Hello,

We make liquid chromatography systems and sell them through laboratory dealers, who also install and repair them. We need a benchtop fraction collector that our system controls, so it has no keys or display. We expect 1,500 a year, at a works cost of 400 euros at most without the bowl.

It has to take our three existing tube bowls. Each has a plain 48.3 mm hub bore with no key, and a smooth rim 300 mm across, level with the face on which the hub stands. Nothing hangs more than 5 mm below that face, and the tubes stand 3 mm below it. They stand in one spiral, within 60 to 135 mm of the axis, with a 5 mm lane between turns: 175 tubes of 12 mm, 95 of 18 mm or 40 of 30 mm, all 50 to 180 mm long. A bowl weighs 0.8 kg, and its full tubes 3 kg. It must lift off by hand.

A tube change may take one second. Every drop must land in its tube, and the host wants drops counted. Between runs, drips from the outlet should go to a drain. Spilt buffer must run off without reaching bearings or electronics.

In use, with every moving part at its furthest, it may take 500 mm of bench width, 550 mm of depth with its leads, and 450 mm of height. One person carries it: 4.5 kg at most without the bowl. It works in cold rooms and laboratories, 4 to 40 °C.

People lean on these things. Allow 100 N from the side at the highest fixed point, 50 N down on whatever carries the outlet, 30 N sideways on the drain's end, and 10 N on anything that touches the tubes. A height setting must hold 30 N.

The supply is 24 V DC, 25 W at most. The host speaks RS-485 through a nine-pin D-sub, and the sample arrives in 1/16 inch capillary. A dealer should be able to change the main electronics with hand tools, leaving the top on.

Regards

The designer's answer:

**What the bowl asks of the machine**

The bowl fixes most of the geometry. The hardest move is a 30 mm tube on the 60 mm track: 30/60 rad, or 29 degrees. At 10 rpm, with 0.2 s to speed up and 0.2 s to stop, that takes 0.7 s. If all 3.8 kg sat at 135 mm, the inertia would be 0.069 kg m². Reaching 1.05 rad/s in 0.2 s then needs 0.36 N m, or 2.4 N at the rim.

**Turning a bowl that has no key**

Driving the spindle is the obvious way, but the plain hub would have to follow by friction alone. The full bowl gives 37 N x 0.2 x 27 mm = 0.2 N m, which is too little. It would also need a reduction gear.

So I drive the rim. A 12 mm EPDM sleeve against the 300 mm rim gives about 25:1 with no gearbox, which also serves the cost limit. The motor runs at 250 rpm and needs 2.4 N x 6 mm = 14 mN m plus drag. A 42 mm stepper is rated at 80 mN m there. One 1.8 degree step moves an outer tube by about 0.17 mm.

The motor hangs in a folded steel swing plate, 74 mm from its pivot. A spring at 33 mm presses the sleeve on the rim with about 12 N, so the drive needs a friction coefficient of only 0.2. At its forward stop the sleeve stands about 3 mm inside the rim circle. The bowl therefore always lifts it off the stop, and the spring sets the force. To fit a bowl, the user pushes the sleeve back 5 degrees, which clears the rim by about 2.5 mm.

The sleeve stands well above the motor, so a 688 bearing just under the deck takes most of the bending off the motor shaft. A 50 N knock at mid-sleeve puts 50 x 28.5 mm on the hub's 7 mm neck, about 42 MPa.

**Following the spiral without a second motor**

A powered arm needs another motor, a driver, a home sensor and a table for each rack. The spiral already holds that information. A light spring swings the arm inward, and a blade in the lane leans on the tubes. As the bowl turns, each tube pushes the blade aside and rolls off its tip as it comes under the outlet. The blade falls back, its flag shuts a light beam, and the bowl stops. Rim slip therefore does not add up from tube to tube.

The blade must stand further from the outlet for a large tube than for a small one. A knob with a 3 mm crank shifts its pivot by about 6 mm in half a turn.

The post stands in the right rear corner, 178 mm from the spindle. From there the outlet sweeps from 16 to 145 mm off the bowl's axis, which covers the tracks. To free the bowl, the arm tilts 7 degrees, which lifts the blade about 22 mm, and parks outward behind a tooth.

**Height for 50 to 180 mm tubes**

The arm's bracket slides 130 mm on a 15 mm aluminium post, with a key in a groove to hold its direction. A star knob presses a brass pad on the post. At 0.5 N m its M6 screw gives 0.5/(0.2 x 6 mm), about 420 N. With friction of 0.15 on both sides of the post, that holds about 125 N.

With 100 N from the left or right at the top, 348 mm above the upper foot screw, the post sees 34.8 N m. That is 105 MPa in plain 15 mm bar and roughly 130 MPa at the flat and screw hole, against about 275 MPa yield for 6061-T6.

**Fifty newtons on the arm**

The arm tilts on two 7 mm trunnions on an acetal hub. A cross rib leans on the hub's toes 23.5 mm lower. Fifty newtons at 190 mm push there with 50 x 190/23.5 = 404 N, so the worse trunnion carries a little over 200 N. That is about 7 MPa in shear. The hub turns on a stainless sleeve that also holds arm, spring and bracket together when they come off the post.

**Keeping liquid out**

The spindle turns on two sealed stainless bearings, 33 mm apart, on a fixed hollow stub. With half the full tubes, 1.5 kg, 100 mm to one side, they carry 1.5 N m/33 mm = 45 N. The waste funnel stands still in the stub and drains through it to a pipe. What runs over the funnel's rim falls into a moat in the spindle and leaves through three holes outside the bearings. The pipe lies level, and the liquid standing in the stub pushes it along.

The spindle's 58 mm flange drips into a 66 mm well, and a gutter leads from there to the right edge. A 4.5 mm dam surrounds the drive's slot under a collar, and an O-ring seals the post.

**Base and processes for 1,500 a year**

A 5 mm steel base plate of this size would weigh 4.2 kg and nearly use up the mass limit. I use a 1.5 mm galvanised chassis, about 1.4 kg, with lips folded up for stiffness and two feet close to the spindle. A 3 mm ABS cover stands on it.

Standing free, the unit tips at 23 N or less on the post, so it is screwed to the bench. Four M4 clinch nuts in the chassis floor, 236 x 316 mm apart, take screws from under the bench top. They sit beside the corner feet, which bear on the bench as the screws are tightened. The dealer drills the top and picks screws 10 to 20 mm longer than it is thick.

The volume pays for moulds where shapes are complex: cover, arm, bracket, hub, feeler and funnel. These have draft and even walls, with rounded corners where loads turn. Sheet-metal parts are laser-cut and mostly folded, which needs no dies of their own. Most round parts are turned. The spindle is among them, since its walls reach 13 mm and would sink in a mould. Motor, bearings, star knob, connectors, clips and screws are bought.

**Leads, assembly and service**

A coiled lead runs from the rear panel to the bracket and stretches with its height. A thin lead goes on into the arm, clamped at both ends of its loop. The motor lead has slack for the swing plate.

Post, stub and drive go on the chassis first, then the main board on its hatch, the cover, the spindle and the funnel. Arm and bracket are built as one unit and slid on after that, and the coiled lead is plugged in last. For service, the four bench screws are undone first, then four hatch screws and two jack posts come out. The board then slides 14 mm forward and drops out below.

**Check against the brief**

- Cost: not costed. Parts, moulds and labour have to be added up against the 400 euros before release. The rim drive, the single motor and the unpowered arm serve it.
- Width: met, about 420 mm with the arm swung right out.
- Depth: met, about 460 mm with the coiled lead. The host's and the supply's leads have 550 - 388 = 162 mm behind the panel to turn in, which ordinary plugs allow.
- Height: met, 402 mm over the knob at the top setting.
- Mass: about 3.9 kg by adding up the parts; to be weighed.
- Bowls and 3.8 kg: the bowls fit and the bearings carry them, with 45 N sideways and 37 N down against static ratings of several hundred newtons. How far an unevenly filled bowl leans in its 0.3 mm of play is to be tested. Tubes of 50 to 180 mm: met, with no travel to spare.
- Tube change: 0.7 s calculated, if the bowl is already slowing when the blade falls back; to be tested with full bowls.
- Drops in the tube: to be tested. I estimate the outlet stops within 1.7 mm of centre with 12 mm tubes and 3.9 mm with 30 mm. This depends on friction and on the lane. A drop that falls during the move can still miss both tubes. Each move has to start just after a counted drop, and the fastest flow that this allows is to be worked out.
- Drop counting: a light beam across a glass drip tube; to be tested.
- Drips to drain: missed for tubes under about 71 mm. There the blade hangs below the spindle's top and the arm cannot reach the funnel. Spindle, stub and funnel must end at least 71 - 50 = 21 mm lower, and it must be checked that the bowls' own hubs, whose height I do not have, pass under the blade there too. The load on the closer bearings and the bowl's lean on a shorter spindle have to be worked out, and drips will fall further at the higher settings. There, a hand lifts the arm over the tubes to the funnel.
- Spills: to be tested.
- 100 N on the post: missed from front or rear, to be tested from left or right. The post itself holds a push from left or right. A push from front or rear bends it across its screw holes, with about 240 MPa there even before their notch, and the thin chassis gives. Before release the post needs a foot that clamps round it without cross holes, and a thicker plate under that foot. Standing free with a full bowl, the unit tips first: 7.7 kg x 9.81 x 118/388 mm is about 23 N, and without the bowl half of that is enough. The chassis is therefore screwed to the bench near its four corners, from under the bench top since the cover hides the nuts. A push of 100 N from the side pulls on the two screws there with 100 x 388/236 = 164 N together. The thin sheet round the nuts is to be tested with the full 100 N on the post; a dealer has to undo these screws to reach the hatch.
- 50 N on the arm: hub and sleeve hold; arm shell, bracket and the post's foot are to be tested. With the arm parked outward and no bowl on, the unit tips at about 30 N, so it relies on the bench screws here too.
- 30 N on the drain: about 89 MPa at the pipe's thread, against about 205 MPa yield for 316; the stub's screws are to be tested.
- 10 N on the blade: to be tested. The feeler's long tail is its weak spot, and a 15 N knock there may break it. It lies inside the closed arm, so care is needed only when the arm is open.
- Height hold of 30 N: met, about 125 N.
- 24 V, 25 W: planned for 1 A, 24 W; to be measured.
- 4 to 40 °C: to be tested.
- Host and capillary: met, with a D-sub socket, an RS-485 link and a 1.65 mm bore.
- Electronics change: the main board comes out from below with the cover on; reaching the motor's plug there is to be tested.

I have yet to put the lower spindle and the post's new foot and plate into the model that follows, and need the height of the bowls' hubs for the spindle. Both changes hold up the release, the spindle because short tubes need the drain as well.

design.py (build123d, millimetres) builds the pieces and their assembly, and ends with product, the parts list, where each made piece names the folder of its shop programs. Its other words: bodies: what moves as one, the first standing still; joins: how the copies of a body hold; joints: a tree, each at 0 in the pose drawn; after: joints that move first; holds_by: the pair that keeps a setting, or hand, or load; flexible: thin and springy; stops: copies that meet at the end of a range; loops: pins that close a linkage; springs: their two ends; cables: drawn only; order: each copy with the way it comes from, and how far; show: about six seconds of the product at work; comes_out: pulls right out; along: threaded on before the wire is fixed; carries: the load of its use; yearly: how many are made in a year; spec: the ratings, loads, sizes and flows of such a product; drives: what moves each axis; tools: tool points with their payload; tolerances: datums, sizes and fits that matter, by piece. Part 1 of 4:

FILE: design.py
import math

from build123d import *

# Carousel fraction collector, without its lift-off bowl. The origin lies on the bench under the spindle.

DRAFT = 1  # degrees on moulded walls
PIN_DRAFT = 0.6  # degrees on ribs, bosses and core pins
EDGE = 0.5  # lead-in on turned corners
DRILL_POINT = 118

# Base cover
BASE_W, BASE_FRONT, BASE_REAR = 280, -179, 210
DECK_Z, RIM_Z = 95, 5
COVER_WALL, COVER_EDGE = 3, 1.5
BROW_L, BROW_DROP = 22, 6
RIDGE_L, RIDGE_H, RIDGE_INSET, RIDGE_STEP = 12, 13, 17, 3
WELL_D, GUTTER_W, GUTTER_DEPTH = 66, 21, 3
POST_COLLAR_D, LIP_H, LIP_W = 20, 1, 2
POST_RING_CORD, POST_GLAND_D, POST_GLAND_DEPTH = 1.5, 17.4, 2  # an O-ring in the collar keeps spills from running down the post
GUIDE_BOSS_H, POST_GUIDE_PLAY, STUB_GUIDE_PLAY = 8, 0.2, 0.8  # under the deck, round the post and the stub
RIB_T, RIB_H, RIB_XS, RIB_YS = 1.8, 8, (-50, 50), (-100, -50, 50, 100)
SLOT_W, SLOT_TRAVEL, DAM_H, DAM_W, DAM_LEAN = 8.6, 6.2, 4.5, 1, 12  # for the drive hub; the dam round it stands higher than a puddle, and sheds outward
PORT_X, PORT_W, PORT_TOP, PORT_LEAN = -58, 84, 36, 3  # window round the rear sockets
SKIRT_RIB = (3, 1.4)  # the cover stands on the chassis' lips by these ribs
REBATE, REBATE_LEAD_IN, REBATE_MARGIN, SCREW_PAD_W = 1, 4, 2, 16  # the skirt clears the chassis, but for a pad at each screw
SIDE_SCREW_YS, SIDE_SCREW_Z, REAR_SCREW_XS, REAR_SCREW_Z = (-90, 15, 90), 14.5, (10, 65), 36  # far from the corners, where the skirt gives
SKIRT_HOLE_D = 5  # M4, with room for the post to place the cover
OVERLAY_W, OVERLAY_H, OVERLAY_T, OVERLAY_Z, OVERLAY_NOTCH = 274, 80, 0.3, 7, (42, 29)

# Chassis
CHASSIS_T, CHASSIS_W, CHASSIS_FRONT, CHASSIS_REAR = 1.5, 276.5, -176.5, 207.8
CHASSIS_LIP_H, CHASSIS_CORNER, RELIEF_W = 16.5, 6, 2.5
PANEL_W, PANEL_H = 220, 38
HATCH_AT, HATCH_OPENING, HATCH_LAP, HATCH_EAR_D = (PORT_X, 157), (94, 85), 2.5, 11
HATCH_SCREW_SPAN, HATCH_SCREW_YS, HATCH_SLIDE = 108, (120, 192), 14
VENT_AT, VENT_L, VENT_W, VENT_PITCH, VENT_COUNT = (PORT_X, 166), 40, 3, 8, 7
FOOT_D, FOOT_AT = 20, [*[(x, y) for x in (-118, 118) for y in (-120, 160)], (0, -22), (0, 22)]  # the last two bear the bowl
BENCH_NUTS = [(x, y) for x in (-118, 118) for y in (-138, 178)]  # beside the corner feet, for screws from under the bench top
FLOOR_Z = RIM_Z + CHASSIS_T
SPIGOT_D, SPIGOT_H, SPIGOT_PLAY = 9, 1.2, 0.2  # foot of the pillar
FOOT_SCREW, FOOT_THREAD_L, FOOT_DRILL_L = 5, 12, 15
CLEARANCE = {2.2: 2.5, 3: 3.4, 3.9: 4.3, 4: 4.5, 5: 5.5}
TAP_DRILL = {4: 3.3, 5: 4.2, 8: 7, 10: 9}

# Spindle; the bowl's hub, 48.3 in the bore, stands on its flange
SPINDLE_D, SPINDLE_TOP, FLANGE_D, FLANGE_Z, FLANGE_H = 48, 173, 58, 107.5, 7.5
LOWER_BEARING, LOWER_BEARING_Z = (15, 24, 5), 110  # S6802-2RS, stainless and sealed
UPPER_BEARING, UPPER_BEARING_Z = (12, 21, 5), 143  # S6801-2RS, stainless and sealed
SPINDLE_RELIEF_D, SPINDLE_LIP_D, SPINDLE_CUP_D, SEAT_GRIP = 21.6, 19.4, 43, 0.08
MOAT_R, MOAT_W, MOAT_DEPTH, WEEP_D, WEEP_COUNT = 18, 6, 5, 5.5, 3  # spills pass the bearings by, into the deck's well
STUB_D, STUB_SHOULDER_Z, STUB_WAIST_D, STUB_TOP, STUB_BORE, STUB_BORE_Z = 20, 108, 14.5, 151, 8, 99
STUB_SPIGOT_D, STUB_SCREW, STUB_THREAD_L, STUB_DRILL_L = 5, 4, 8, 10
STUB_SCREW_R, STUB_SCREW_ANGLES = 6.5, (0, 130, 230)  # they fit one way round only
GLAND_D, GLAND_L, FUNNEL_RING_BORE = 9.4, 1.4, 7.5  # O-ring round the funnel's spout
RING_LEAD_L, RING_LEAD_ANGLE, GLAND_MOUTH_EDGE, GLAND_THROAT_EDGE = 1.1, 15, 0.2, 1  # lead-in for a 1 mm cord, ISO 3601-2, and the radii of its edges
CIRCLIP_GROOVE_D, CIRCLIP_GROOVE_W, CIRCLIP_T = 11.5, 1.1, 1  # DIN 471, 12 x 1
FUNNEL_D = 42
FUNNEL_WALL, FUNNEL_DEPTH, FUNNEL_CUP_H, FUNNEL_SEAT_D, FUNNEL_SPOUT_L, FUNNEL_BORE = 1.5, 18, 9, 11, 10, 4  # upright above its cone, against splashes
FUNNEL_LAND, FUNNEL_BEVEL, DRIP_SKIRT_H, DRIP_SKIRT_T, FIN_T, FIN_IN, FIN_SUNK = 0.6, 2, 13, 1.1, 1.2, 3, 8

# Drain
DRAIN_Z, DRAIN_ANGLE, DRAIN_D, DRAIN_L = 101.5, 4, 10, 127
SPOUT_D, SPOUT_L = 12, 50
DRAIN_BORE, DRAIN_PITCH, DRAIN_ENGAGED, DRAIN_THREAD_L, SPOUT_THREAD = 5, 1, 9, 10.5, 8  # M10 x 1 and M8 x 1, both with thread sealant
DRAIN_RELIEF_D, DRAIN_RELIEF_W, DRAIN_FLAT, DRAIN_FLAT_H = 6.7, 1.6, 8.5, 12
DRAIN_END_L, SPOUT_THREAD_L, SPOUT_DRILL_L = 19, 20.5, 23

# Friction drive; the sleeve presses on the bowl's rim, 300 across, which lifts it about 3 off its forward stop
SLEEVE_AT, SLEEVE_D, SLEEVE_L, COLLAR_D, COLLAR_H, COLLAR_EDGE, HUB_TOP = (74, 134), 12, 24, 24, 4, 1.5, 129
COLLAR_Z, COLLAR_RIM, COLLAR_RECESS, COLLAR_GRIP = DECK_Z + DAM_H + 0.8, 1.5, 1, 0.1  # the collar roofs the dam, and drips from its rim
BOWL_RIM_D = 300
HUB_Z, HUB_D, HUB_L, HUB_NECK_D, HUB_TIP_D, HUB_BORE_L, HUB_SCREW, HUB_SCREW_Z = 66, 14, 15, 7, 6, 19, 4, 74
HUB_BEARING, HUB_SHOULDER_D, HUB_SEAT_GRIP = (8, 16, 5), 10, 0.01
BEARING_PLATE_W, SPACER_L, SPACER_AF, SPACER_STUD_L, SPACER_THREAD_L = 40, 20, 5.5, 6, 8
SLEEVE_STRETCH, SLIP_FIT = 0.6, 0.1
MOTOR_W, MOTOR_L, MOTOR_HOLES, MOTOR_PILOT, MOTOR_SHAFT, MOTOR_SHAFT_L, MOTOR_FLAT = 42.3, 34, 31, 22, 5, 24, 2  # NEMA 17

# Swing plate and guide bracket, measured from the release pivot
LEVER, RELEASE = 74, 5
PIVOT_AT = (SLEEVE_AT[0] - LEVER, SLEEVE_AT[1])
PLATE_T, PLATE_TOP_Z, PLATE_LOW_Z, PLATE_EAR, WEB_Y, WEB_END, WEB_KNEE_Z = 2.5, 60, 20, 12, 16, 44, 37
MOTOR_PAD, TAIL_W, TAIL_END = 48, 12, 110
ROD_X, ROD_Z, ROD_D, ROD_L, ROD_SLOT = 33, 47, 4, 45, (6.8, 4.6)
SEAT_Y, SEAT_W, SEAT_TOP = 48, 24, 56
FORK_X, FORK_FRONT, FORK_ROOT, FORK_REAR, FORK_TOP, FORK_PLAY = 101, -8, 7, 31, 70, 1
FORK_END = (FORK_X + PLATE_T) * math.tan(math.radians(RELEASE)) + TAIL_W / 2 / math.cos(math.radians(RELEASE))
GUIDE_NUTS, CLINCH_HOLE, GUIDE_HEEL = [(84, 19), (33, 34)], 5.4, 22
PILLAR_D, PILLAR_PIN_D, PILLAR_TOP, CLIP_GROOVE_D, CLIP_GROOVE_W, CLIP_T = 16, 7.9, 67, 6, 0.8, 0.7
PIVOT_HOLE = 10
PIVOT_BUSH = (8.06, PIVOT_HOLE + 0.08, 15, 4)  # bore, outside, flange, length; pressed in, the bore closes to 7.98
BUSH_FLANGE_T = 1
HUB_BEARING_Z = PLATE_TOP_Z + PLATE_T + SPACER_L
CLIP_Z = PLATE_TOP_Z + PLATE_T + BUSH_FLANGE_T + 0.3
DRIVE_SPRING_D, DRIVE_SPRING_WIRE, DRIVE_SPRING_L = 9, 1.1, SEAT_Y - WEB_Y - PLATE_T

# Main board, measured from its middle
BOARD_T, BOARD_W, BOARD_L, BOARD_AT, STANDOFF_L, STANDOFF_D = 1.6, 90, 76, (PORT_X, CHASSIS_REAR - 40), 12, 4.2
HATCH_Z = RIM_Z - CHASSIS_T
BOARD_Z = HATCH_Z + STANDOFF_L
BOARD_TOP = BOARD_Z + BOARD_T
BOARD_HOLES, BOARD_HOLE_D, BOARD_CORNER = [(x, y) for x in (-40.5, 40.5) for y in (-33.5, 28)], 3.2, 2
SUPPLY_X, HOST_X, LEAD_X, MOTOR_HEADER_AT = -29, -2, 26, (37, -12)
SUPPLY_Z, HOST_Z, LEAD_Z = 6.5, 6.3, 6  # axes of the sockets above the board
SUPPLY_HOLE_D, HOST_HOLE, HOST_SCREWS, LEAD_HOLE = 11, (20.5, 11.4), 25, (10, 10)  # D-sub 9 mounted from behind, RJ10
SOCKET_Y = CHASSIS_REAR - CHASSIS_T - BOARD_AT[1]
SOCKET_PEGS = [(SUPPLY_X, 13.7, 1.6), (SUPPLY_X, 7.7, 1.6), (SUPPLY_X - 4.7, 10.7, 1.6),  # x, distance behind the mouth, diameter
               *[(HOST_X + way * HOST_SCREWS / 2, 9.5, 3.2) for way in (-1, 1)], *[(LEAD_X + way * 3.75, 7.9, 3.25) for way in (-1, 1)]]

# Post
POST_AT, POST_D, POST_TOP = (128, 124), 15, 388
GROOVE_ANGLE, GROOVE_W, GROOVE_DEPTH = 255, 3, 1.6
GROOVE_MOUTH = (4.6, 3)  # lead-in for the bracket's key: width, length
GROOVE_EDGE = 0.3  # chamfer on the groove's lips and on the end of its floor
POST_FLAT, BLOCK_T, BLOCK_H, BLOCK_YS = 5.5, 10, 40, (-28, 8)  # the foot block lies on a flat, under the groove
BLOCK_SCREW_YS, POST_SCREW_ZS = (-22, 3), (27, 40.5)
HEIGHT_DOWN, HEIGHT_UP = 60, 70  # for tubes 50 to 180 long

# Arm bracket: x toward its spine, z from the arm's underside
ARM_Z, BRACKET_ANGLE = 229, 25
LUG_D, LOWER_LUG, UPPER_LUG = 23, (-11, -2.5), (75, 88)
SPINE_IN, SPINE_OUT, SPINE_W, SPINE_HEEL, SPINE_EDGE = 22, 41, 20, 4, 2.5
HORN_L, HORN_W, HORN_RISE, HORN_TIP, HORN_CROWN = 36, 12, 3, 3, 1.5
NOTCH_W, NOTCH_DEPTH, NOTCH_PITCH, NOTCH_COUNT, NOTCH_FIRST = 1.45, 1.8, 4.5, 4, 16  # grip 1/16 inch tubing
LOCK_Z, LOCK_BOSS_END = 83, 25
LOCK_BOSS_W, LOCK_BOSS_H, LOCK_BOSS_CORNER = 18, 14.5, 6
BRACKET_WALL, POST_PLAY, KEY_W, KEY_DEPTH = 3, 0.2, 2.85, 1.3
BRACKET_FILLET, BRACKET_ROOT_FILLET = BRACKET_WALL / 2, BRACKET_WALL / 4  # inside corners of walls, and roots of shelf and bosses
LUG_CORE, THRUST_D = [(14.5, -7.4), (22, -7.4), (22, 3), (12, -1.4)], 21
LUG_BORE, LUG_BORE_TOP, LUG_GRIP, JOURNAL_D, JOURNAL_TOP = 17, 78.5, 0.08, 16.9, 78  # both lugs are reamed in line for the pivot sleeve
SLEEVE_BORE, SLEEVE_FLANGE_D, SLEEVE_FLANGE_T, SLEEVE_KEEPER_AT = 15.1, 19.6, 1.2, (11, -5.8)  # the bore is reamed
LOCK_SCREW, LOCK_NUT_W, LOCK_NUT_T, LOCK_NUT_SEAT, LOCK_NUT_PLAY = 6, 10, 5, 20.2, 0.2  # square nut DIN 557 M6, behind the boss's end wall
PAD_D, PAD_L, PAD_NOSE_D, PAD_NOSE_L, PAD_TRAVEL = 6, 7, 5, 3, 0.5
TILT, SWING, PARKED, WORK_SWING = 7, 86, 83.5, 46
LEDGE_IN, LEDGE_GAP, SHELF_T, SHELF_ROOT_T, JACK_X, JACK_Y, JACK_WAIST = 13, 2, 2, 2.3, 31.5, 1, 9
JACK_W, JACK_H, KEEPER_AT, KEEPER_WASHER = 11.2, 11, (1.5, 13.8), (8, 2.7, 0.8)
LEAD_CLIP_AT, LEAD_CLIP_W, LEAD_CLIP_T, LEAD_CLIP_REACH = (33, 2, 69), 6, 0.8, 5.5  # clamps the arm lead above the jack
TRACK_RS, TRACK_RIM, TRACK_FLOOR, TRACK_MOUTH_XS, END_STOP_W = (11, 18.8), 3.5, -8.3, (3.5, 20.3), 5.5  # for the arm's tab
TOOTH_R, TOOTH_LAND, TOOTH_RAMP = 16.3, 3.5, 13  # parking tooth: its tip's radius, and two angles
KNOB_D, KNOB_LOBES, KNOB_SCALLOP, KNOB_HUB_D, KNOB_HUB_L, KNOB_RIM, KNOB_DOME, KNOB_STUD = 40, 8, 1.8, 18, 12, 9, 4, 12

# Delivery arm: x along its head, from the post
ARM_ANGLE, ARM_H, ARM_ROOT_R, ARM_EDGE, ARM_CORNER, ARM_BEND_R = 213, 42, 17, 1.2, 3, 12
ARM_CORNERS = [(105, 17), (204, 17), (204, 50), (179, 57), (94, 45)]
OUTLET_AT, CONTROL_AT, TOP_SCREW_AT = (191, 36), (177, 43), (112, 31)
ARM_WALL, ROOT_ANGLE, CROSS_RIB_T = 2.5, 17, 2.2  # the arm leaves the post at ROOT_ANGLE, and tilts in that plane
ARM_FILLET, ARM_ROOT_FILLET, FORK_ROOT_FILLET = ARM_WALL / 2, ARM_WALL / 4, 0.5  # inside corners: at the cross rib, round the roof and its bosses, at the forks
TRUNNION_Z, TRUNNION_D, TRUNNION_END, TRUNNION_CORE_D, TRUNNION_PLAY = 26, 7, 13.5, 2.6, 0.1  # moulded on the hub
FORK_RIB_T, FORK_RIB_Z, FORK_RIB_YS = 2, 20, (10.2, 10.7, 10.7)  # behind, over and ahead of each trunnion: the inner edges at the roof
ROOF_SLOT, CROWN, CROWN_AT, CROWN_PLAY = (2, 21.8), (3, 2.2), (0.5, 12.1), 0.2  # the hub's ring lies over two crowns of the roof
TAB_R, TAB_W, TAB_H, TAB_RIB_H = 18, 7, 6, 14
ARM_HUB_D, ARM_BORE, ARM_HUB_Z = 21, 17, (-2.3, 46.3)
HUB_RING_Z, HUB_RING_D, HUB_RING_T, HUB_GROOVE_D, HUB_GROOVE_W = 43.9, 23.7, 1.2, 20.2, 1.3  # snap ring SW 21
TOE_SPAN, TOE_W, TOE_H, TOE_L = 28.1, 5, 5, 1.5  # the flanks of the hub's foot take the push of the swing's stops
SPRING_PEG_R, SPRING_PEG_ANGLE, SPRING_PEG_D, SPRING_PEG_H = 20, 20, 3, 7
LEAD_NOTCH_X, LEAD_NOTCH_W, LEAD_NOTCH_H, LEAD_NOTCH_LEAN = 24, 8, 7, 5
ROOT_SCREW_AT, TIP_SCREW_AT, TOWER_TOP, TOP_PILLAR_TOP, TOP_SCREW_Z = (40, 13), (196, 24.4), 26, 36.5, 39
BIG_SCREW, SMALL_SCREW, PILOT, PILOT_L = 3.9, 2.2, {3.9: 3.1, 2.2: 1.75}, {3.9: 13, 2.2: 8.5}
BOSS_D, WELL = {3.9: 7.6, 2.2: 4.6}, {3.9: 8.4, 2.2: 5.2}
INSERT_T, INSERT_PLAY, INSERT_END, TOWER_WALL = 2, 0.3, 200.6, 1.5
DRIP_TUBE, DRIP_COLLAR_D, DRIP_COLLAR_H = (10, 8, 22), 13, 5  # glass round the drops' path: outside, bore, length
BLADE_NOTCH = [(162, 60), (162, 49.5), (173, 48), (176, 43.5), (186.5, 41.2), (190, 44), (190, 60)]
ARM_LEAD_D, GRIP_AT, GRIP_GAP, GRIP_RIB = 2.4, (54, 9), 2, (8, 1.6, 5)

# Arm spring: a left-hand coil that swings the arm inward
ARM_SPRING_R, ARM_SPRING_WIRE, ARM_SPRING_TURNS = 10, 1.2, 6
ARM_SPRING_LEGS, ARM_SPRING_PRELOAD = (19, 25), 85

# Tubing holder, for 1/16 inch tubing
NUT_D, NUT_H = 6.5, 2.5
HOLDER_D, HOLDER_L, HOLDER_NOSE_D, HOLDER_NOSE_L, TUBING_BORE = 8, 17.5, 4.5, 3.5, 1.65
NUT_THREAD, NUT_THREAD_L, NUT_RELIEF_D, NUT_RELIEF_W, NUT_NOSE_D, NUT_TIP_D, NUT_GAP = 5, 11.5, 3.9, 1.3, 4, 2.1, 0.5
HOLDER_THREAD_L, HOLDER_DRILL_L, HOLDER_BOSS_D, HOLDER_BOSS_Z = 12.3, 13.6, 11.5, 22.5
SEAT_D, SEAT_ANGLE, SEAT_APEX, RING_BORE, RING_CORD, RING_GROOVE_W, RING_Z = 3, 60, -16.5, 6.5, 1, 1.3, -15.5

# Sensor control: as drawn for tubes of 30, at 135 degrees for 18, at 180 for 12
CONTROL_D, CONTROL_SKIRT_H, CONTROL_H, CONTROL_GRIP_W = 19, 6, 12.5, 6.5
CONTROL_WALL, STEM_D, STEM_L, CRANK, CRANK_PIN_D, CRANK_PIN_L = 1.6, 10, 11.5, 3, 3, 4.5
STEM_SEAT, STEM_TIP_D = (6.4, 8), 9.4  # the locking washer's seat has no draft
STEM_BOSS_D, STEM_BOSS_Z, STEM_PLAY, WASHER_GAP = 14, 36, 0.3, 0.9
STOP_RS, STOP_H, STOP_RIB_T = (5.8, 7.4), 2.2, 2

# Sensor link
LINK_AT, LINK_Z, LINK_HUB_D, LINK_HUB_H, LINK_W, LINK_T, LINK_PIN_D, LINK_PIN_L = (122, 40), 23, 7, 9, 8, 4, 3, 20
LINK_ANGLE = math.degrees(math.atan2(CONTROL_AT[1] + CRANK - LINK_AT[1], CONTROL_AT[0] - LINK_AT[0]))
LINK_L = math.dist(LINK_AT, (CONTROL_AT[0], CONTROL_AT[1] + CRANK))
LINK_PLATE_Z, LINK_TOP = 26, LINK_Z + LINK_HUB_H
LINK_SLOT_L, RUN_PLAY, END_PLAY, LINK_PEG_D, LEAD_IN = 7.5, 0.2, 0.3, 4, 0.8
PIN_GRIP = 0.02  # light, since the filled link bears little stretch: both its pins hold by their grooves or knurl
LINK_REST_X, LINK_REST, LINK_REST_GAP = 28, (5, 1.7), 0.15  # a rib of the insert, which keeps the slot under the crank pin while the arm is closed
LINK_SPRING_R, LINK_SPRING_WIRE, LINK_SPRING_WRAP, LINK_SPRING_PITCH = 4.3, 0.5, 10 * 360 + 145, 2.15
LINK_SPRING_LEGS, LINK_SPRING_KNEE, LINK_SPRING_PRELOAD, SPRING_HOLE_D, BAR = (10, 1.5, 5), 1.2, 180, 1, (2.5, 4, 4)

# Tube sensor, measured from its pivot: a tube that runs along the blade turns it outward. As that tube comes under the outlet
# it rolls off the tip, the blade falls back, and the flag shuts the light barrier, which stops the bowl
BLADE_KNEE, BLADE_ENDS, BLADE_Z, BLADE_T, MARK_Z, MARK_DEPTH = (2.5, 10.3), [(-12, 13.7), (10.5, 7.3)], (-17, -2), 2.5, -7, 0.3  # knee and mark
SENSOR_ON_LINK, SENSOR_TURN, SENSOR_STEM = (56, -5), 8, (3, 6.5)
SENSOR_PIN_D, SENSOR_PIN_Z, SENSOR_SEAT_D, SENSOR_SEAT_Z = 3, (INSERT_T + 0.1, 28.6), 6.8, 22.5  # the pin bottoms in the link, and its foot props the link on the insert
SENSOR_CLIP_Z, SENSOR_CLIP_D, SENSOR_CLIP_T, SENSOR_GROOVE_D, SENSOR_GROOVE_W = 3.2, 6, 0.6, 2.3, 0.7  # DIN 6799 2.3
SENSOR_HUB_D, SENSOR_BORE, SENSOR_PAD_D = 6.2, 3.1, 7
BEAM_Z, BEAM_W, WINDOW_X, WINDOW_L, WINDOW_RIM, SHUT_OFF = (15, 17.5), 5, -18, 5, 2, 5
FLAG_X, FLAG_T, FLAG_REACH, FLAG_TOP, FLAG_RELIEF = -41.5, 0.5, 9.6, 19.5, 1  # steel, since white acetal lets infrared through
FLAG_PEG_X, FLAG_PEG_D, FLAG_SCREW_X, FLAG_END, FLAG_BOSS_TOP = -38, 1.6, -33, -30, 23
HOOK_AT, HOOK_ANGLE, HOOK_HOLE_D, HOOK_EDGE = (-3, -9), 15, 1.5, 1.8
ANCHOR_D, ANCHOR_TIP_D, SENSOR_SPRING_D, SENSOR_SPRING_WIRE, SENSOR_SPRING_L = 3.6, 1.8, 3.2, 0.2, 17

# Arm board
ARM_BOARD_Z, ARM_BOARD_SCREWS, ARM_BOARD_GAP = 7, [(146, 25), (177, 25)], 0.3
ARM_BOARD = [(128.5, 21), (189, 21), (190.5, 26.5), (194, 29), (200.5, 29), (200.5, 40), (144.5, 40), (144.5, 46.5), (128.5, 46.5)]
ARM_BOARD_NOTCH_AT, ARM_BOARD_NOTCH_W = (177.9, 35), 8  # for the sensor's hub
ARM_BOARD_TOP = ARM_BOARD_Z + BOARD_T
ARM_HEADER_AT, BARRIER_AT, DROP_GAP = (129.5, 27.5), (136.5, 43.5), 7

UP = (Align.CENTER, Align.CENTER, Align.MIN)
DOWN = (Align.CENTER, Align.CENTER, Align.MAX)


def slope(degrees):
    return math.tan(math.radians(degrees))


def polar(r, degrees, about=(0, 0)):
    return about[0] + r * math.cos(math.radians(degrees)), about[1] + r * math.sin(math.radians(degrees))


def point_length(d):
    return d / 2 / slope(DRILL_POINT / 2)


RIM_FLARE = (DECK_Z - RIM_Z) * slope(DRAFT)
POST_GLAND_Z = DECK_Z + LIP_H - POST_GLAND_DEPTH
WINDOW_Y = (-LINK_PEG_D / 2, LINK_PEG_D / 2 - WINDOW_X * math.sin(math.radians(SENSOR_TURN)))
LINK_IN_ARM, HOOK, HOOK_Z = Location(LINK_AT, LINK_ANGLE), Location(HOOK_AT, HOOK_ANGLE), sum(BEAM_Z) / 2
SPRING_LINE = LINK_IN_ARM * Pos(*SENSOR_ON_LINK) * HOOK * Pos(-HOOK_EDGE - SENSOR_SPRING_L, 0)
ANCHOR_AT = tuple((SPRING_LINE * Pos(-ANCHOR_TIP_D / 2, 0)).position)[:2]
KEY_Z = LUG_BORE_TOP + point_length(LUG_BORE - POST_D)
GROOVE_Z = ARM_Z + KEY_Z - HEIGHT_DOWN + math.sqrt(GROOVE_W**2 - KEY_W**2) / 2
CEILING, ROOT_INSIDE = ARM_H - ARM_WALL, ARM_ROOT_R - ARM_WALL
LEDGE_Z = ARM_H + LEDGE_GAP
ROOT = Rot(0, 0, ROOT_ANGLE)
LEAD_NOTCH = ROOT * Pos(LEAD_NOTCH_X, ARM_WALL / 2 - ARM_ROOT_R)
TAB_ANGLE = ARM_ANGLE + ROOT_ANGLE - 180 - BRACKET_ANGLE
POST = Location(POST_AT, GROOVE_ANGLE)
STUB_SCREWS = [polar(STUB_SCREW_R, angle) for angle in STUB_SCREW_ANGLES]
BLOCK_SCREWS = [(POST_FLAT + BLOCK_T / 2, y) for y in BLOCK_SCREW_YS]
HATCH_SCREWS = [(PORT_X + way * HATCH_SCREW_SPAN / 2, y) for way in (-1, 1) for y in HATCH_SCREW_YS]
MOTOR_SCREWS = [(x * MOTOR_HOLES / 2, y * MOTOR_HOLES / 2) for x in (-1, 1) for y in (-1, 1)]

# Each cover screw: its place on the chassis' outer face, with z outward, and how far out the skirt's face lies
COVER_SCREWS = [*[(Location((way * CHASSIS_W / 2, y, SIDE_SCREW_Z), (0, way * 90, 0)), (BASE_W - CHASSIS_W) / 2 + (DECK_Z - SIDE_SCREW_Z) * slope(DRAFT))
                  for way in (-1, 1) for y in SIDE_SCREW_YS],
                *[(Location((x, CHASSIS_REAR, REAR_SCREW_Z), (-90, 0, 0)), BASE_REAR - CHASSIS_REAR + (DECK_Z - REAR_SCREW_Z) * slope(DRAFT)) for x in REAR_SCREW_XS]]


# Features that several pieces share

def rod(d, z0, z1, at=(0, 0), mode=Mode.ADD):
    """A plain cylinder between two heights."""
    with Locations((*at, min(z0, z1))):
        Cylinder(d / 2, abs(z1 - z0), align=UP, mode=mode)


def slab(xs, ys, zs, mode=Mode.ADD):
    """A box between two x, two y and two z."""
    with Locations((min(xs), min(ys), min(zs))):
        Box(abs(xs[1] - xs[0]), abs(ys[1] - ys[0]), abs(zs[1] - zs[0]), align=Align.MIN, mode=mode)


def boss(d, root, tip, at=(0, 0), mode=Mode.ADD):
    """A drafted boss or cored hole, d across at its tip."""
    length = abs(tip - root)
    with Locations(Location((*at, root), (0 if tip > root else 180, 0, 0))):
        Cone(d / 2 + length * slope(PIN_DRAFT), d / 2, length, align=UP, mode=mode)


def drilled(d, depth, mouth, thread=0, thread_depth=0):
    """A blind hole with its drill point, down the z of the location mouth; a thread is drawn at its major diameter."""
    with Locations(mouth):
        Cylinder(d / 2, depth, align=DOWN, mode=Mode.SUBTRACT)
        if thread:
            Cylinder(thread / 2, thread_depth, align=DOWN, mode=Mode.SUBTRACT)
    with Locations(mouth * Location((0, 0, -depth), (180, 0, 0))):
        Cone(d / 2, 0, point_length(d), align=UP, mode=Mode.SUBTRACT)


def stepped(start, steps, edge=EDGE):
    """The (r, z) outline of a shaft whose steps (d, end) follow start, with its outer corners chamfered."""
    outline, radii = [], [0, *(d / 2 for d, _ in steps), 0]
    for k, (d, end) in enumerate(steps):
        r, low, high = d / 2, min(edge, d / 2 - radii[k]), min(edge, d / 2 - radii[k + 2])
        outline += [(r - low, start), (r, start + low)] if low > 0 else [(r, start)]
        outline += [(r, end - high), (r - high, end)] if high > 0 else [(r, end)]
        start = end
    return [p for p, q in zip(outline, [None, *outline]) if p != q]


def half_section(outline):
    """The face between an (r, z) outline and its axis."""
    with BuildSketch(Plane.XZ) as section:
        Polygon((0, outline[0][1]), *outline, (0, outline[-1][1]), align=None)
    return section.sketch


def bend_section(plane, t):
    """A right-angle bend of inner radius t, from the plane's origin along its x and up its y."""
    with BuildSketch(plane) as section:
        with Locations((0, 2 * t)):
            Circle(2 * t)
            Circle(t, mode=Mode.SUBTRACT)
        Rectangle(2 * t, 2 * t, align=Align.MIN, mode=Mode.INTERSECT)
    return section.sketch


def bend(origin, outward, length, t, rise=(0, 0, 1)):
    """A bend whose flat side ends at origin, the middle of its length."""
    plane = Plane(origin, x_dir=outward, z_dir=Vector(outward).cross(Vector(rise)))
    extrude(bend_section(plane, t), amount=length / 2, both=True)


def tapped_foot(z, at=(0, 0)):
    """The hole for a screw that comes up through the chassis, in a face at the height z."""
    drilled(TAP_DRILL[FOOT_SCREW], FOOT_DRILL_L, Location((*at, z), (180, 0, 0)), FOOT_SCREW, FOOT_THREAD_L)


def lead_in(d, z, at=(0, 0), size=EDGE):
    """The chamfer at the lower mouth of a hole."""
    with Locations((*at, z)):
        Cone(d / 2 + size, d / 2 - size, 2 * size, align=UP, mode=Mode.SUBTRACT)


# Base

def cover_form(inset):
    """The cover as a solid, or with an inset the room inside it."""
    half, front, rear, deck = BASE_W / 2 - inset, BASE_FRONT + inset, BASE_REAR - inset, DECK_Z - inset
    ridge, top, lean = BASE_REAR - RIDGE_L + inset, DECK_Z + RIDGE_H - inset, RIDGE_H * slope(DRAFT)
    brow = BASE_FRONT + BROW_L
    with BuildPart() as form:
        with BuildSketch(Plane.XY.offset(RIM_Z)):
            with Locations((0, (front + rear) / 2)):
                Rectangle(2 * (half + RIM_FLARE), rear - front + 2 * RIM_FLARE)
        extrude(amount=top - RIM_Z, taper=DRAFT)
        with BuildSketch(Plane.YZ):
            Polygon((brow, deck), (brow - 2 * BROW_L, deck - 2 * BROW_DROP), (brow - 2 * BROW_L, top + 1), (ridge + lean, top + 1), (ridge, deck), align=None)
        extrude(amount=BASE_W, both=True, mode=Mode.SUBTRACT)
        with BuildSketch(Plane.XZ):
            step = DECK_Z + RIDGE_STEP - inset / 2
            Polygon((half + 0.1, step), (half + 0.1, top), (half - RIDGE_INSET + inset / 2, top), align=None)
            mirror(about=Plane.YZ)
        extrude(amount=-2 * BASE_REAR, mode=Mode.SUBTRACT)
        fillet([e for e in form.edges() if e.center().Z > RIM_Z + 1], COVER_EDGE if not inset else COVER_EDGE / 2)
    return form.part


def gutter_plan(grow, z, end):
    """The well round the spindle and the gutter from it to the right edge."""
    with BuildSketch(Plane.XY.offset(z)) as plan:
        Circle(WELL_D / 2 + grow)
        Rectangle(end, GUTTER_W + 2 * grow, align=(Align.MIN, Align.CENTER))
    return plan.sketch


def hub_slot(grow, z):
    with BuildSketch(Plane.XY.offset(z)) as slot:
        with Locations((SLEEVE_AT[0], SLEEVE_AT[1] + SLOT_TRAVEL / 2)):
            SlotCenterToCenter(SLOT_TRAVEL, SLOT_W + 2 * grow, rotation=90)
    return slot.sketch


def skirt_rebate():
    """The room round the chassis' lips and rear panel, less the pads at the screws, which have a lead-in."""
    inset = COVER_WALL - REBATE - RIM_FLARE
    half, front, rear = BASE_W / 2 - inset, BASE_FRONT + inset, BASE_REAR - inset
    with BuildSketch(Plane.XY.offset(RIM_Z)) as rim:
        with Locations((0, front)):
            Rectangle(2 * half, rear - front, align=(Align.CENTER, Align.MIN))
    with BuildPart() as rebate:
        extrude(rim.sketch, amount=CHASSIS_LIP_H, taper=DRAFT)
        with BuildSketch(Plane.XY.offset(RIM_Z)):
            with Locations((0, rear)):
                Rectangle(PANEL_W + 2 * REBATE_MARGIN, SCREW_PAD_W, align=(Align.CENTER, Align.MAX))
        extrude(amount=PANEL_H + REBATE_MARGIN, taper=DRAFT)
        with BuildSketch(Plane.XY.offset(RIM_Z)):
            with Locations([tuple(place.position)[:2] for place, _ in COVER_SCREWS]):
                Rectangle(SCREW_PAD_W, SCREW_PAD_W)
        extrude(amount=PANEL_H + 2 * REBATE_MARGIN, taper=-DRAFT, mode=Mode.SUBTRACT)
        extrude(rim.sketch, amount=2 * REBATE_LEAD_IN, taper=math.degrees(math.atan2(REBATE, REBATE_LEAD_IN)))
    return rebate.part


def cover_moulding():
    """The cover before its skirt is drilled."""
    under, floor, reach = DECK_Z - COVER_WALL, DECK_Z - GUTTER_DEPTH, BASE_W / 2 - COVER_WALL / 2
    with BuildPart() as cover:
        add(cover_form(0))
        add(cover_form(COVER_WALL), mode=Mode.SUBTRACT)
        add(skirt_rebate(), mode=Mode.SUBTRACT)
        with BuildSketch(Plane.XY.offset(under + 1)):
            with Locations([(x, (BASE_FRONT + BROW_L + BASE_REAR - RIDGE_L) / 2) for x in RIB_XS]):
                Rectangle(RIB_T, BASE_REAR - RIDGE_L - BASE_FRONT - BROW_L)
            with Locations([(0, y) for y in RIB_YS]):
                Rectangle(2 * reach, RIB_T)
        extrude(amount=-RIB_H - 1, taper=PIN_DRAFT)
        extrude(gutter_plan(COVER_WALL, under + 1, reach), amount=-GUTTER_DEPTH - 1)
        extrude(gutter_plan(0, floor, BASE_W), amount=2 * GUTTER_DEPTH, mode=Mode.SUBTRACT)
        extrude(hub_slot(DAM_W, DECK_Z + DAM_H), amount=-DAM_H - 1, taper=-DAM_LEAN)
        extrude(hub_slot(0, DECK_Z + DAM_H), amount=-DAM_H - COVER_WALL, taper=-DRAFT, mode=Mode.SUBTRACT)
        for at, d, outside, foot, top in (((0, 0), STUB_D + STUB_GUIDE_PLAY, STUB_D + 2 * LIP_W + 1, floor, DECK_Z),
                                          (POST_AT, POST_D + POST_GUIDE_PLAY, POST_COLLAR_D, DECK_Z, DECK_Z + LIP_H)):
            rod(outside, foot, top, at)
            boss(outside, foot - 1, DECK_Z - GUIDE_BOSS_H, at)
            boss(d, DECK_Z - GUIDE_BOSS_H, top, at, Mode.SUBTRACT)
            lead_in(d, DECK_Z - GUIDE_BOSS_H, at, LEAD_IN)
        rod(POST_GLAND_D, POST_GLAND_Z, DECK_Z + LIP_H, POST_AT, Mode.SUBTRACT)
        with BuildSketch(Plane.XY.offset(RIM_Z + CHASSIS_LIP_H)):
            with Locations([(way * (CHASSIS_W - CHASSIS_T) / 2, y) for way in (-1, 1) for y in RIB_YS]):
                Rectangle(*SKIRT_RIB)
        extrude(amount=under + 0.5 - RIM_Z - CHASSIS_LIP_H, taper=-PIN_DRAFT)
        with BuildSketch(Plane.XZ.offset(-BASE_REAR)):
            with Locations((PORT_X, RIM_Z)):
                Trapezoid(PORT_W, PORT_TOP - RIM_Z, 90 - PORT_LEAN, align=(Align.CENTER, Align.MIN))
        extrude(amount=2 * COVER_WALL, both=True, mode=Mode.SUBTRACT)
    return cover.part


def make_base_cover():
    with BuildPart() as cover:
        add(cover_moulding())
        with Locations([place for place, _ in COVER_SCREWS]):
            rod(SKIRT_HOLE_D, -1, 2 * COVER_WALL, mode=Mode.SUBTRACT)
    return cover.part


OVERLAY_OUTLINE = [(-OVERLAY_W / 2, 0), (OVERLAY_W / 2, 0), (OVERLAY_W / 2, OVERLAY_H - OVERLAY_NOTCH[1]),
                   (OVERLAY_W / 2 - OVERLAY_NOTCH[0], OVERLAY_H - OVERLAY_NOTCH[1]), (OVERLAY_W / 2 - OVERLAY_NOTCH[0], OVERLAY_H), (-OVERLAY_W / 2, OVERLAY_H)]
OVERLAY_CORNER = 1


def make_front_overlay():
    with BuildPart() as overlay:
        with BuildSketch() as outline:
            Polygon(*OVERLAY_OUTLINE, align=None)
            fillet(outline.vertices(), OVERLAY_CORNER)
        extrude(amount=OVERLAY_T)
    return overlay.part


FRONT_LIP_L = CHASSIS_W - 4 * CHASSIS_T - 2 * CHASSIS_CORNER
SIDE_LIP_YS = (CHASSIS_FRONT + 2 * CHASSIS_T + CHASSIS_CORNER, CHASSIS_REAR - 2 * CHASSIS_T - 2 * CHASSIS_CORNER)


def chassis_floor():
    """The flat of the chassis between its bends, with its holes."""
    side, front, rear = CHASSIS_W / 2 - 2 * CHASSIS_T, CHASSIS_FRONT + 2 * CHASSIS_T, CHASSIS_REAR - 2 * CHASSIS_T
    with BuildSketch() as floor:
        right = [(side - CHASSIS_CORNER, front), *[(side, y) for y in SIDE_LIP_YS], (PANEL_W / 2, rear)]
        Polygon(*right, *[(-x, y) for x, y in reversed(right)], align=None)
        Circle((STUB_SPIGOT_D + SPIGOT_PLAY) / 2, mode=Mode.SUBTRACT)
        with Locations(Rot(0, 0, DRAIN_ANGLE)), Locations(*STUB_SCREWS):
            Circle((STUB_SCREW + SPIGOT_PLAY) / 2, mode=Mode.SUBTRACT)
        with Locations(POST), Locations(*BLOCK_SCREWS):
            Circle((FOOT_SCREW + SPIGOT_PLAY) / 2, mode=Mode.SUBTRACT)
        with Locations(PIVOT_AT):
            Circle((SPIGOT_D + SPIGOT_PLAY) / 2, mode=Mode.SUBTRACT)
            with Locations(*GUIDE_NUTS):
                Circle(CLEARANCE[4] / 2, mode=Mode.SUBTRACT)
        with Locations(HATCH_AT):
            RectangleRounded(*HATCH_OPENING, CHASSIS_T, mode=Mode.SUBTRACT)
        with Locations(*HATCH_SCREWS, *BENCH_NUTS):
            Circle(CLINCH_HOLE / 2, mode=Mode.SUBTRACT)
    return floor.sketch


def side_lip():
    """A lip at the side, x along the base's y and y up from the bench."""
    with BuildSketch() as lip:
        with Locations((SIDE_LIP_YS[0], RIM_Z + 2 * CHASSIS_T)):
            Rectangle(SIDE_LIP_YS[1] - SIDE_LIP_YS[0], CHASSIS_LIP_H - 2 * CHASSIS_T, align=Align.MIN)
        with Locations([(y, SIDE_SCREW_Z) for y in SIDE_SCREW_YS]):
            Circle(CLINCH_HOLE / 2, mode=Mode.SUBTRACT)
    return lip.sketch


def rear_panel():
    """The upright at the rear, x across and y up from the bench, with its socket holes."""
    with BuildSketch() as panel:
        with Locations((0, RIM_Z + 2 * CHASSIS_T)):
            Rectangle(PANEL_W, PANEL_H - 2 * CHASSIS_T, align=(Align.CENTER, Align.MIN))
        fillet(panel.vertices().group_by(Axis.Y)[-1], CHASSIS_CORNER / 2)
        with Locations((PORT_X + SUPPLY_X, BOARD_TOP + SUPPLY_Z)):
            Circle(SUPPLY_HOLE_D / 2, mode=Mode.SUBTRACT)
        with Locations((PORT_X + HOST_X, BOARD_TOP + HOST_Z)):
            RectangleRounded(*HOST_HOLE, 3, mode=Mode.SUBTRACT)
            SlotCenterToCenter(HOST_SCREWS, 3.2, mode=Mode.SUBTRACT)
        with Locations((PORT_X + LEAD_X, BOARD_TOP + LEAD_Z)):
            RectangleRounded(*LEAD_HOLE, 1, mode=Mode.SUBTRACT)
        with Locations([(x, REAR_SCREW_Z) for x in REAR_SCREW_XS]):
            Circle(CLINCH_HOLE / 2, mode=Mode.SUBTRACT)
    return panel.sketch


def make_chassis():
    t = CHASSIS_T
    with BuildPart() as chassis:
        extrude(Plane.XY.offset(RIM_Z) * chassis_floor(), amount=t, dir=(0, 0, 1))
        bend((0, CHASSIS_REAR - 2 * t, RIM_Z), (0, 1, 0), PANEL_W, t)
        extrude(Plane.XZ.offset(-CHASSIS_REAR) * rear_panel(), amount=t, dir=(0, -1, 0))
        bend((0, CHASSIS_FRONT + 2 * t, RIM_Z), (0, -1, 0), FRONT_LIP_L, t)
        slab((-FRONT_LIP_L / 2, FRONT_LIP_L / 2), (CHASSIS_FRONT, CHASSIS_FRONT + t), (RIM_Z + 2 * t, RIM_Z + CHASSIS_LIP_H))
        for way in -1, 1:
            bend((way * (CHASSIS_W / 2 - 2 * t), sum(SIDE_LIP_YS) / 2, RIM_Z), (way, 0, 0), SIDE_LIP_YS[1] - SIDE_LIP_YS[0], t)
            extrude(Plane.YZ.offset(way * CHASSIS_W / 2) * side_lip(), amount=t, dir=(-way, 0, 0))
    return chassis.part


def hatch_plan():
    """The hatch carries the main board, which comes out with it from below."""
    with BuildSketch() as plan:
        with Locations(HATCH_AT):
            RectangleRounded(*(size + 2 * HATCH_LAP for size in HATCH_OPENING), CHASSIS_T)
        with Locations([(PORT_X, y) for y in HATCH_SCREW_YS]):
            SlotCenterToCenter(HATCH_SCREW_SPAN, HATCH_EAR_D)
        with Locations(*HATCH_SCREWS):
            Circle(CLEARANCE[4] / 2, mode=Mode.SUBTRACT)
        with Locations(BOARD_AT), Locations(*BOARD_HOLES):
            Circle(STANDOFF_D / 2, mode=Mode.SUBTRACT)
        with Locations(VENT_AT), GridLocations(VENT_PITCH, 0, VENT_COUNT, 1):
            SlotOverall(VENT_L, VENT_W, rotation=90, mode=Mode.SUBTRACT)
    return plan.sketch


def make_board_hatch():
    with BuildPart() as hatch:
        extrude(Plane.XY.offset(HATCH_Z) * hatch_plan(), amount=CHASSIS_T, dir=(0, 0, 1))
    return hatch.part


def make_main_board():
    with BuildPart() as board:
        with BuildSketch():
            RectangleRounded(BOARD_W, BOARD_L, BOARD_CORNER)
            with Locations(*BOARD_HOLES):
                Circle(BOARD_HOLE_D / 2, mode=Mode.SUBTRACT)
            for x, behind, d in SOCKET_PEGS:
                with Locations((x, SOCKET_Y - behind)):
                    Circle(d / 2, mode=Mode.SUBTRACT)
        extrude(amount=BOARD_T)
    return board.part


# Spindle and drain

CIRCLIP_Z = UPPER_BEARING_Z + UPPER_BEARING[2]
STUB_OUTLINE = stepped(FLOOR_Z - SPIGOT_H, [(STUB_SPIGOT_D, FLOOR_Z), (STUB_D, STUB_SHOULDER_Z), (LOWER_BEARING[0] + 2.5, LOWER_BEARING_Z - END_PLAY), (LOWER_BEARING[0], LOWER_BEARING_Z + LOWER_BEARING[2] + 1),
                                            (STUB_WAIST_D, UPPER_BEARING_Z), (UPPER_BEARING[0], STUB_TOP)], 0.3)
PORT_THREAD_L, PORT_DRILL_L = DRAIN_ENGAGED + 1.5 * DRAIN_PITCH, DRAIN_ENGAGED + 3 * DRAIN_PITCH
RING_LEAD_FLARE, GLAND_THROAT_Z = RING_LEAD_L * slope(RING_LEAD_ANGLE), STUB_TOP - RING_LEAD_L
GLAND_Z = GLAND_THROAT_Z - GLAND_L


def make_spindle_stub():
    with BuildPart() as stub:
        revolve(half_section(STUB_OUTLINE), Axis.Z)
        rod(STUB_D, CIRCLIP_Z, CIRCLIP_Z + CIRCLIP_GROOVE_W, mode=Mode.SUBTRACT)
        rod(CIRCLIP_GROOVE_D, CIRCLIP_Z, CIRCLIP_Z + CIRCLIP_GROOVE_W)
        drilled(STUB_BORE, STUB_TOP - STUB_BORE_Z, Pos(0, 0, STUB_TOP))
        revolve(half_section([(GLAND_D / 2, GLAND_Z), (GLAND_D / 2, GLAND_THROAT_Z), (GLAND_D / 2 + RING_LEAD_FLARE, STUB_TOP)]), Axis.Z, mode=Mode.SUBTRACT)
        throat, mouth = stub.edges(Select.LAST).filter_by(GeomType.CIRCLE).filter_by(lambda e: e.radius < UPPER_BEARING[0] / 2 - EDGE).sort_by(Axis.Z)[-2:]
        fillet(throat, GLAND_THROAT_EDGE)
        fillet(mouth, GLAND_MOUTH_EDGE)
        slab((DRAIN_FLAT, STUB_D), (-STUB_D, STUB_D), (DRAIN_Z - DRAIN_FLAT_H / 2, STUB_SHOULDER_Z + 1), Mode.SUBTRACT)
        drilled(TAP_DRILL[DRAIN_D], PORT_DRILL_L, Location((DRAIN_FLAT, 0, DRAIN_Z), (0, 90, 0)), DRAIN_D, PORT_THREAD_L)
        for at in STUB_SCREWS:
            drilled(TAP_DRILL[STUB_SCREW], STUB_DRILL_L, Location((*at, FLOOR_Z), (180, 0, 0)), STUB_SCREW, STUB_THREAD_L)
    return stub.part


SPINDLE_OUTLINE = stepped(FLANGE_Z, [(FLANGE_D, FLANGE_Z + FLANGE_H), (SPINDLE_D, SPINDLE_TOP)], 1)
LOWER_SEAT_R, UPPER_SEAT_R = ((bearing[1] - SEAT_GRIP) / 2 for bearing in (LOWER_BEARING, UPPER_BEARING))
SPINDLE_SEATS = [(LOWER_SEAT_R + EDGE, FLANGE_Z), (LOWER_SEAT_R, FLANGE_Z + EDGE), (LOWER_SEAT_R, LOWER_BEARING_Z + LOWER_BEARING[2]),
                 (SPINDLE_RELIEF_D / 2, LOWER_BEARING_Z + LOWER_BEARING[2]), (SPINDLE_RELIEF_D / 2, UPPER_BEARING_Z - 2), (UPPER_SEAT_R, UPPER_BEARING_Z - 1),
                 (UPPER_SEAT_R, CIRCLIP_Z), (SPINDLE_LIP_D / 2, CIRCLIP_Z), (SPINDLE_LIP_D / 2, STUB_TOP)]


def make_spindle():
    with BuildPart() as spindle:
        revolve(half_section(SPINDLE_OUTLINE), Axis.Z)
        revolve(half_section(SPINDLE_SEATS), Axis.Z, mode=Mode.SUBTRACT)
        rod(SPINDLE_CUP_D, STUB_TOP, SPINDLE_TOP, mode=Mode.SUBTRACT)
        with BuildSketch(Plane.XY.offset(STUB_TOP)):
            Circle(MOAT_R + MOAT_W / 2)
            Circle(MOAT_R - MOAT_W / 2, mode=Mode.SUBTRACT)
        extrude(amount=-MOAT_DEPTH, mode=Mode.SUBTRACT)
        with PolarLocations(MOAT_R, WEEP_COUNT):
            rod(WEEP_D, FLANGE_Z, STUB_TOP, mode=Mode.SUBTRACT)
    return spindle.part


# The funnel stands in the stub's bore and is lifted out by a fin; its skirt drips what runs over the rim into the spindle's moat
FUNNEL_H = SPINDLE_TOP - STUB_TOP
FUNNEL_INSIDE = [(FUNNEL_BORE / 2 - 0.1, -FUNNEL_SPOUT_L), (FUNNEL_BORE / 2, FUNNEL_H - FUNNEL_DEPTH),
                 *[(FUNNEL_D / 2 - FUNNEL_WALL - down * slope(DRAFT), FUNNEL_H - down) for down in (FUNNEL_CUP_H, FUNNEL_BEVEL)], (FUNNEL_D / 2 - FUNNEL_LAND, FUNNEL_H)]

def funnel_hollow():
    """The cup, cone and bore of the funnel, less its two fins."""
    with BuildPart() as hollow:
        revolve(half_section(FUNNEL_INSIDE), Axis.Z)
        with BuildSketch(Plane.XY.offset(FUNNEL_H - FIN_SUNK)):
            with PolarLocations(FIN_IN, 2, start_angle=90):
                Rectangle(FUNNEL_D / 2, FIN_T, align=(Align.MIN, Align.CENTER))
        extrude(amount=-FUNNEL_DEPTH, taper=-PIN_DRAFT, mode=Mode.SUBTRACT)
    return hollow.part


def make_waste_funnel():
    spout, r, lean = (STUB_BORE - RUN_PLAY) / 2, FUNNEL_D / 2, DRIP_SKIRT_H * slope(DRAFT)
    tip = spout - (FUNNEL_SPOUT_L - RING_LEAD_L) * slope(DRAFT)
    with BuildPart() as funnel:
        revolve(half_section([(tip - RING_LEAD_FLARE, -FUNNEL_SPOUT_L), (tip, RING_LEAD_L - FUNNEL_SPOUT_L), (spout, 0),
                              (FUNNEL_SEAT_D / 2 - 0.1, 0), (FUNNEL_SEAT_D / 2, FUNNEL_H - FUNNEL_DEPTH),
                              (r - DRIP_SKIRT_T - 2 * lean, FUNNEL_H - FUNNEL_CUP_H - FUNNEL_WALL),
                              (r - DRIP_SKIRT_T - lean, FUNNEL_H - DRIP_SKIRT_H), (r - lean, FUNNEL_H - DRIP_SKIRT_H), (r, FUNNEL_H)]), Axis.Z)
        add(funnel_hollow(), mode=Mode.SUBTRACT)
    return funnel.part


DRAIN_OUTLINE = stepped(-DRAIN_ENGAGED, [(DRAIN_D, DRAIN_L), (SPOUT_THREAD, DRAIN_L + DRAIN_END_L)])


def make_drain_pipe():
    with BuildPart() as pipe:
        revolve(half_section(DRAIN_OUTLINE), Axis.Z)
        rod(DRAIN_D, DRAIN_L, DRAIN_L + DRAIN_RELIEF_W, mode=Mode.SUBTRACT)
        rod(DRAIN_RELIEF_D, DRAIN_L, DRAIN_L + DRAIN_RELIEF_W)
        rod(DRAIN_BORE, -DRAIN_ENGAGED, DRAIN_L + DRAIN_END_L, mode=Mode.SUBTRACT)
    return pipe.part


SPOUT_OUTLINE = stepped(0, [(SPOUT_D, SPOUT_L)])


def make_drain_spout():
    with BuildPart() as spout:
        revolve(half_section(SPOUT_OUTLINE), Axis.Z)
        drilled(TAP_DRILL[SPOUT_THREAD], SPOUT_DRILL_L, Rot(180, 0, 0), SPOUT_THREAD, SPOUT_THREAD_L)
        rod(DRAIN_BORE, 0, SPOUT_L, mode=Mode.SUBTRACT)
    return spout.part


# Friction drive

PILLAR_OUTLINE = stepped(FLOOR_Z - SPIGOT_H, [(SPIGOT_D, FLOOR_Z), (PILLAR_D, PLATE_LOW_Z - BUSH_FLANGE_T), (PILLAR_PIN_D, PILLAR_TOP)], 0.3)


def make_pivot_pillar():
    with BuildPart() as pillar:
        revolve(half_section(PILLAR_OUTLINE), Axis.Z)
        rod(PILLAR_D, CLIP_Z, CLIP_Z + CLIP_GROOVE_W, mode=Mode.SUBTRACT)
        rod(CLIP_GROOVE_D, CLIP_Z, CLIP_Z + CLIP_GROOVE_W)
        tapped_foot(FLOOR_Z - SPIGOT_H)
    return pillar.part


def plate_top():
    """The swing plate's upper flat: pivot ear, motor pad and tail."""
    edge, near, far = WEB_Y - PLATE_T, LEVER - MOTOR_PAD / 2, LEVER + MOTOR_PAD / 2
    with BuildSketch() as top:
        Polygon((-PLATE_EAR, -PLATE_EAR), (near - PLATE_EAR, -PLATE_EAR), (near, -MOTOR_PAD / 2), (far, -MOTOR_PAD / 2), (far, -TAIL_W / 2), (TAIL_END, -TAIL_W / 2),
                (TAIL_END, TAIL_W / 2), (far, TAIL_W / 2), (far, MOTOR_PAD / 2), (near, MOTOR_PAD / 2), (near, edge - RELIEF_W), (WEB_END, edge - RELIEF_W), (WEB_END, edge),
                (-PLATE_EAR, edge), align=None)
        fillet([v for v in top.vertices() if abs(v.Y) > edge + 1 or v.X > far + 1 or v.X < 0 > v.Y], PLATE_T)
        Circle(PIVOT_HOLE / 2, mode=Mode.SUBTRACT)
        with Locations((LEVER, 0)):
            Circle(MOTOR_PILOT / 2 + 0.15, mode=Mode.SUBTRACT)
            with GridLocations(MOTOR_HOLES, MOTOR_HOLES, 2, 2):
                Circle(CLEARANCE[3] / 2, mode=Mode.SUBTRACT)
    return top.sketch


def plate_web():
    """Its upright, x along and y up from the bench, with the slot for the spring's rod."""
    low, high = PLATE_LOW_Z + 2 * PLATE_T, PLATE_TOP_Z - PLATE_T
    with BuildSketch() as web:
        Polygon((-PLATE_EAR, low), (PLATE_EAR, low), (PLATE_EAR, low + 4 * PLATE_T), (WEB_END, WEB_KNEE_Z), (WEB_END, high), (-PLATE_EAR, high), align=None)
        with Locations((ROD_X + (ROD_SLOT[0] - ROD_SLOT[1]) / 2 - 0.2, ROD_Z)):
            SlotOverall(*ROD_SLOT, mode=Mode.SUBTRACT)
    return web.sketch


def plate_ear():
    """Its lower flat, with the second pivot hole."""
    with BuildSketch() as ear:
        with Locations((0, -PLATE_EAR)):
            Rectangle(2 * PLATE_EAR, PLATE_EAR + WEB_Y - PLATE_T, align=(Align.CENTER, Align.MIN))
        fillet(ear.vertices().group_by(Axis.Y)[0], PLATE_T)
        Circle(PIVOT_HOLE / 2, mode=Mode.SUBTRACT)
    return ear.sketch


def make_swing_plate():
    t = PLATE_T
    with BuildPart() as plate:
        extrude(Plane.XY.offset(PLATE_TOP_Z) * plate_top(), amount=t, dir=(0, 0, 1))
        bend(((WEB_END - PLATE_EAR) / 2, WEB_Y - t, PLATE_TOP_Z + t), (0, 1, 0), WEB_END + PLATE_EAR, t, rise=(0, 0, -1))
        extrude(Plane.XZ.offset(-WEB_Y) * plate_web(), amount=t, dir=(0, 1, 0))
        bend((0, WEB_Y - t, PLATE_LOW_Z), (0, 1, 0), 2 * PLATE_EAR, t)
        extrude(Plane.XY.offset(PLATE_LOW_Z) * plate_ear(), amount=t, dir=(0, 0, 1))
    return plate.part


def guide_foot():
    fork, seat = FORK_X - PLATE_T, SEAT_Y - PLATE_T
    with BuildSketch() as foot:
        Polygon((fork - GUIDE_HEEL, FORK_ROOT), (fork, FORK_ROOT), (fork, FORK_REAR), (fork - GUIDE_HEEL, FORK_REAR), (ROD_X + SEAT_W / 2, seat - 2 * PLATE_T),
                (ROD_X + SEAT_W / 2, seat), (ROD_X - SEAT_W / 2, seat), (ROD_X - SEAT_W / 2, seat - GUIDE_HEEL), align=None)
        with Locations(*GUIDE_NUTS):
            Circle(CLINCH_HOLE / 2, mode=Mode.SUBTRACT)
    return foot.sketch


def guide_fork():
    """The upright whose prongs guide the swing plate's tail: x along the base's y, y up from the bench."""
    with BuildSketch() as fork:
        low = FLOOR_Z + 2 * PLATE_T
        Polygon((FORK_ROOT, low), (FORK_REAR, low), (FORK_REAR, FORK_TOP), (FORK_FRONT, FORK_TOP), (FORK_FRONT, ROD_Z), (FORK_ROOT, low + GUIDE_HEEL), align=None)
        with Locations((FORK_FRONT, PLATE_TOP_Z - FORK_PLAY)):
            Rectangle(FORK_END - FORK_FRONT, PLATE_T + 2 * FORK_PLAY, align=Align.MIN, mode=Mode.SUBTRACT)
        fillet([v for v in fork.vertices() if v.Y > ROD_Z and abs(v.X - FORK_END) > 1], PLATE_T)
    return fork.sketch


def guide_seat():
    """The upright that seats the spring and carries its rod."""
    with BuildSketch() as seat:
        with Locations((ROD_X, FLOOR_Z + 2 * PLATE_T)):
            Rectangle(SEAT_W, SEAT_TOP - FLOOR_Z - 2 * PLATE_T, align=(Align.CENTER, Align.MIN))
        fillet(seat.vertices().group_by(Axis.Y)[-1], 2 * PLATE_T)
        with Locations((ROD_X, ROD_Z)):
            Circle(ROD_D / 2, mode=Mode.SUBTRACT)
    return seat.sketch


def make_guide_bracket():
    t = PLATE_T
    with BuildPart() as guide:
        extrude(Plane.XY.offset(FLOOR_Z) * guide_foot(), amount=t, dir=(0, 0, 1))
        bend((FORK_X - t, (FORK_ROOT + FORK_REAR) / 2, FLOOR_Z), (1, 0, 0), FORK_REAR - FORK_ROOT, t)
        extrude(Plane.YZ.offset(FORK_X) * guide_fork(), amount=t, dir=(1, 0, 0))
        bend((ROD_X, SEAT_Y - t, FLOOR_Z), (0, 1, 0), SEAT_W, t)
        extrude(Plane.XZ.offset(-SEAT_Y) * guide_seat(), amount=t, dir=(0, 1, 0))
    return guide.part


def make_tube(outside, bore, length):
    with BuildPart() as tube:
        rod(outside, 0, length)
        rod(bore, 0, length, mode=Mode.SUBTRACT)
    return tube.part


def make_drive_spring():
    return make_tube(DRIVE_SPRING_D, DRIVE_SPRING_D - 2 * DRIVE_SPRING_WIRE, DRIVE_SPRING_L)


HUB_OUTLINE = stepped(HUB_Z, [(HUB_D, HUB_Z + HUB_L), (HUB_SHOULDER_D, HUB_BEARING_Z), (HUB_BEARING[0], HUB_BEARING_Z + HUB_BEARING[2] + 1),
                              (HUB_NECK_D, COLLAR_Z + COLLAR_RECESS), (HUB_TIP_D, HUB_TOP)], 0.3)
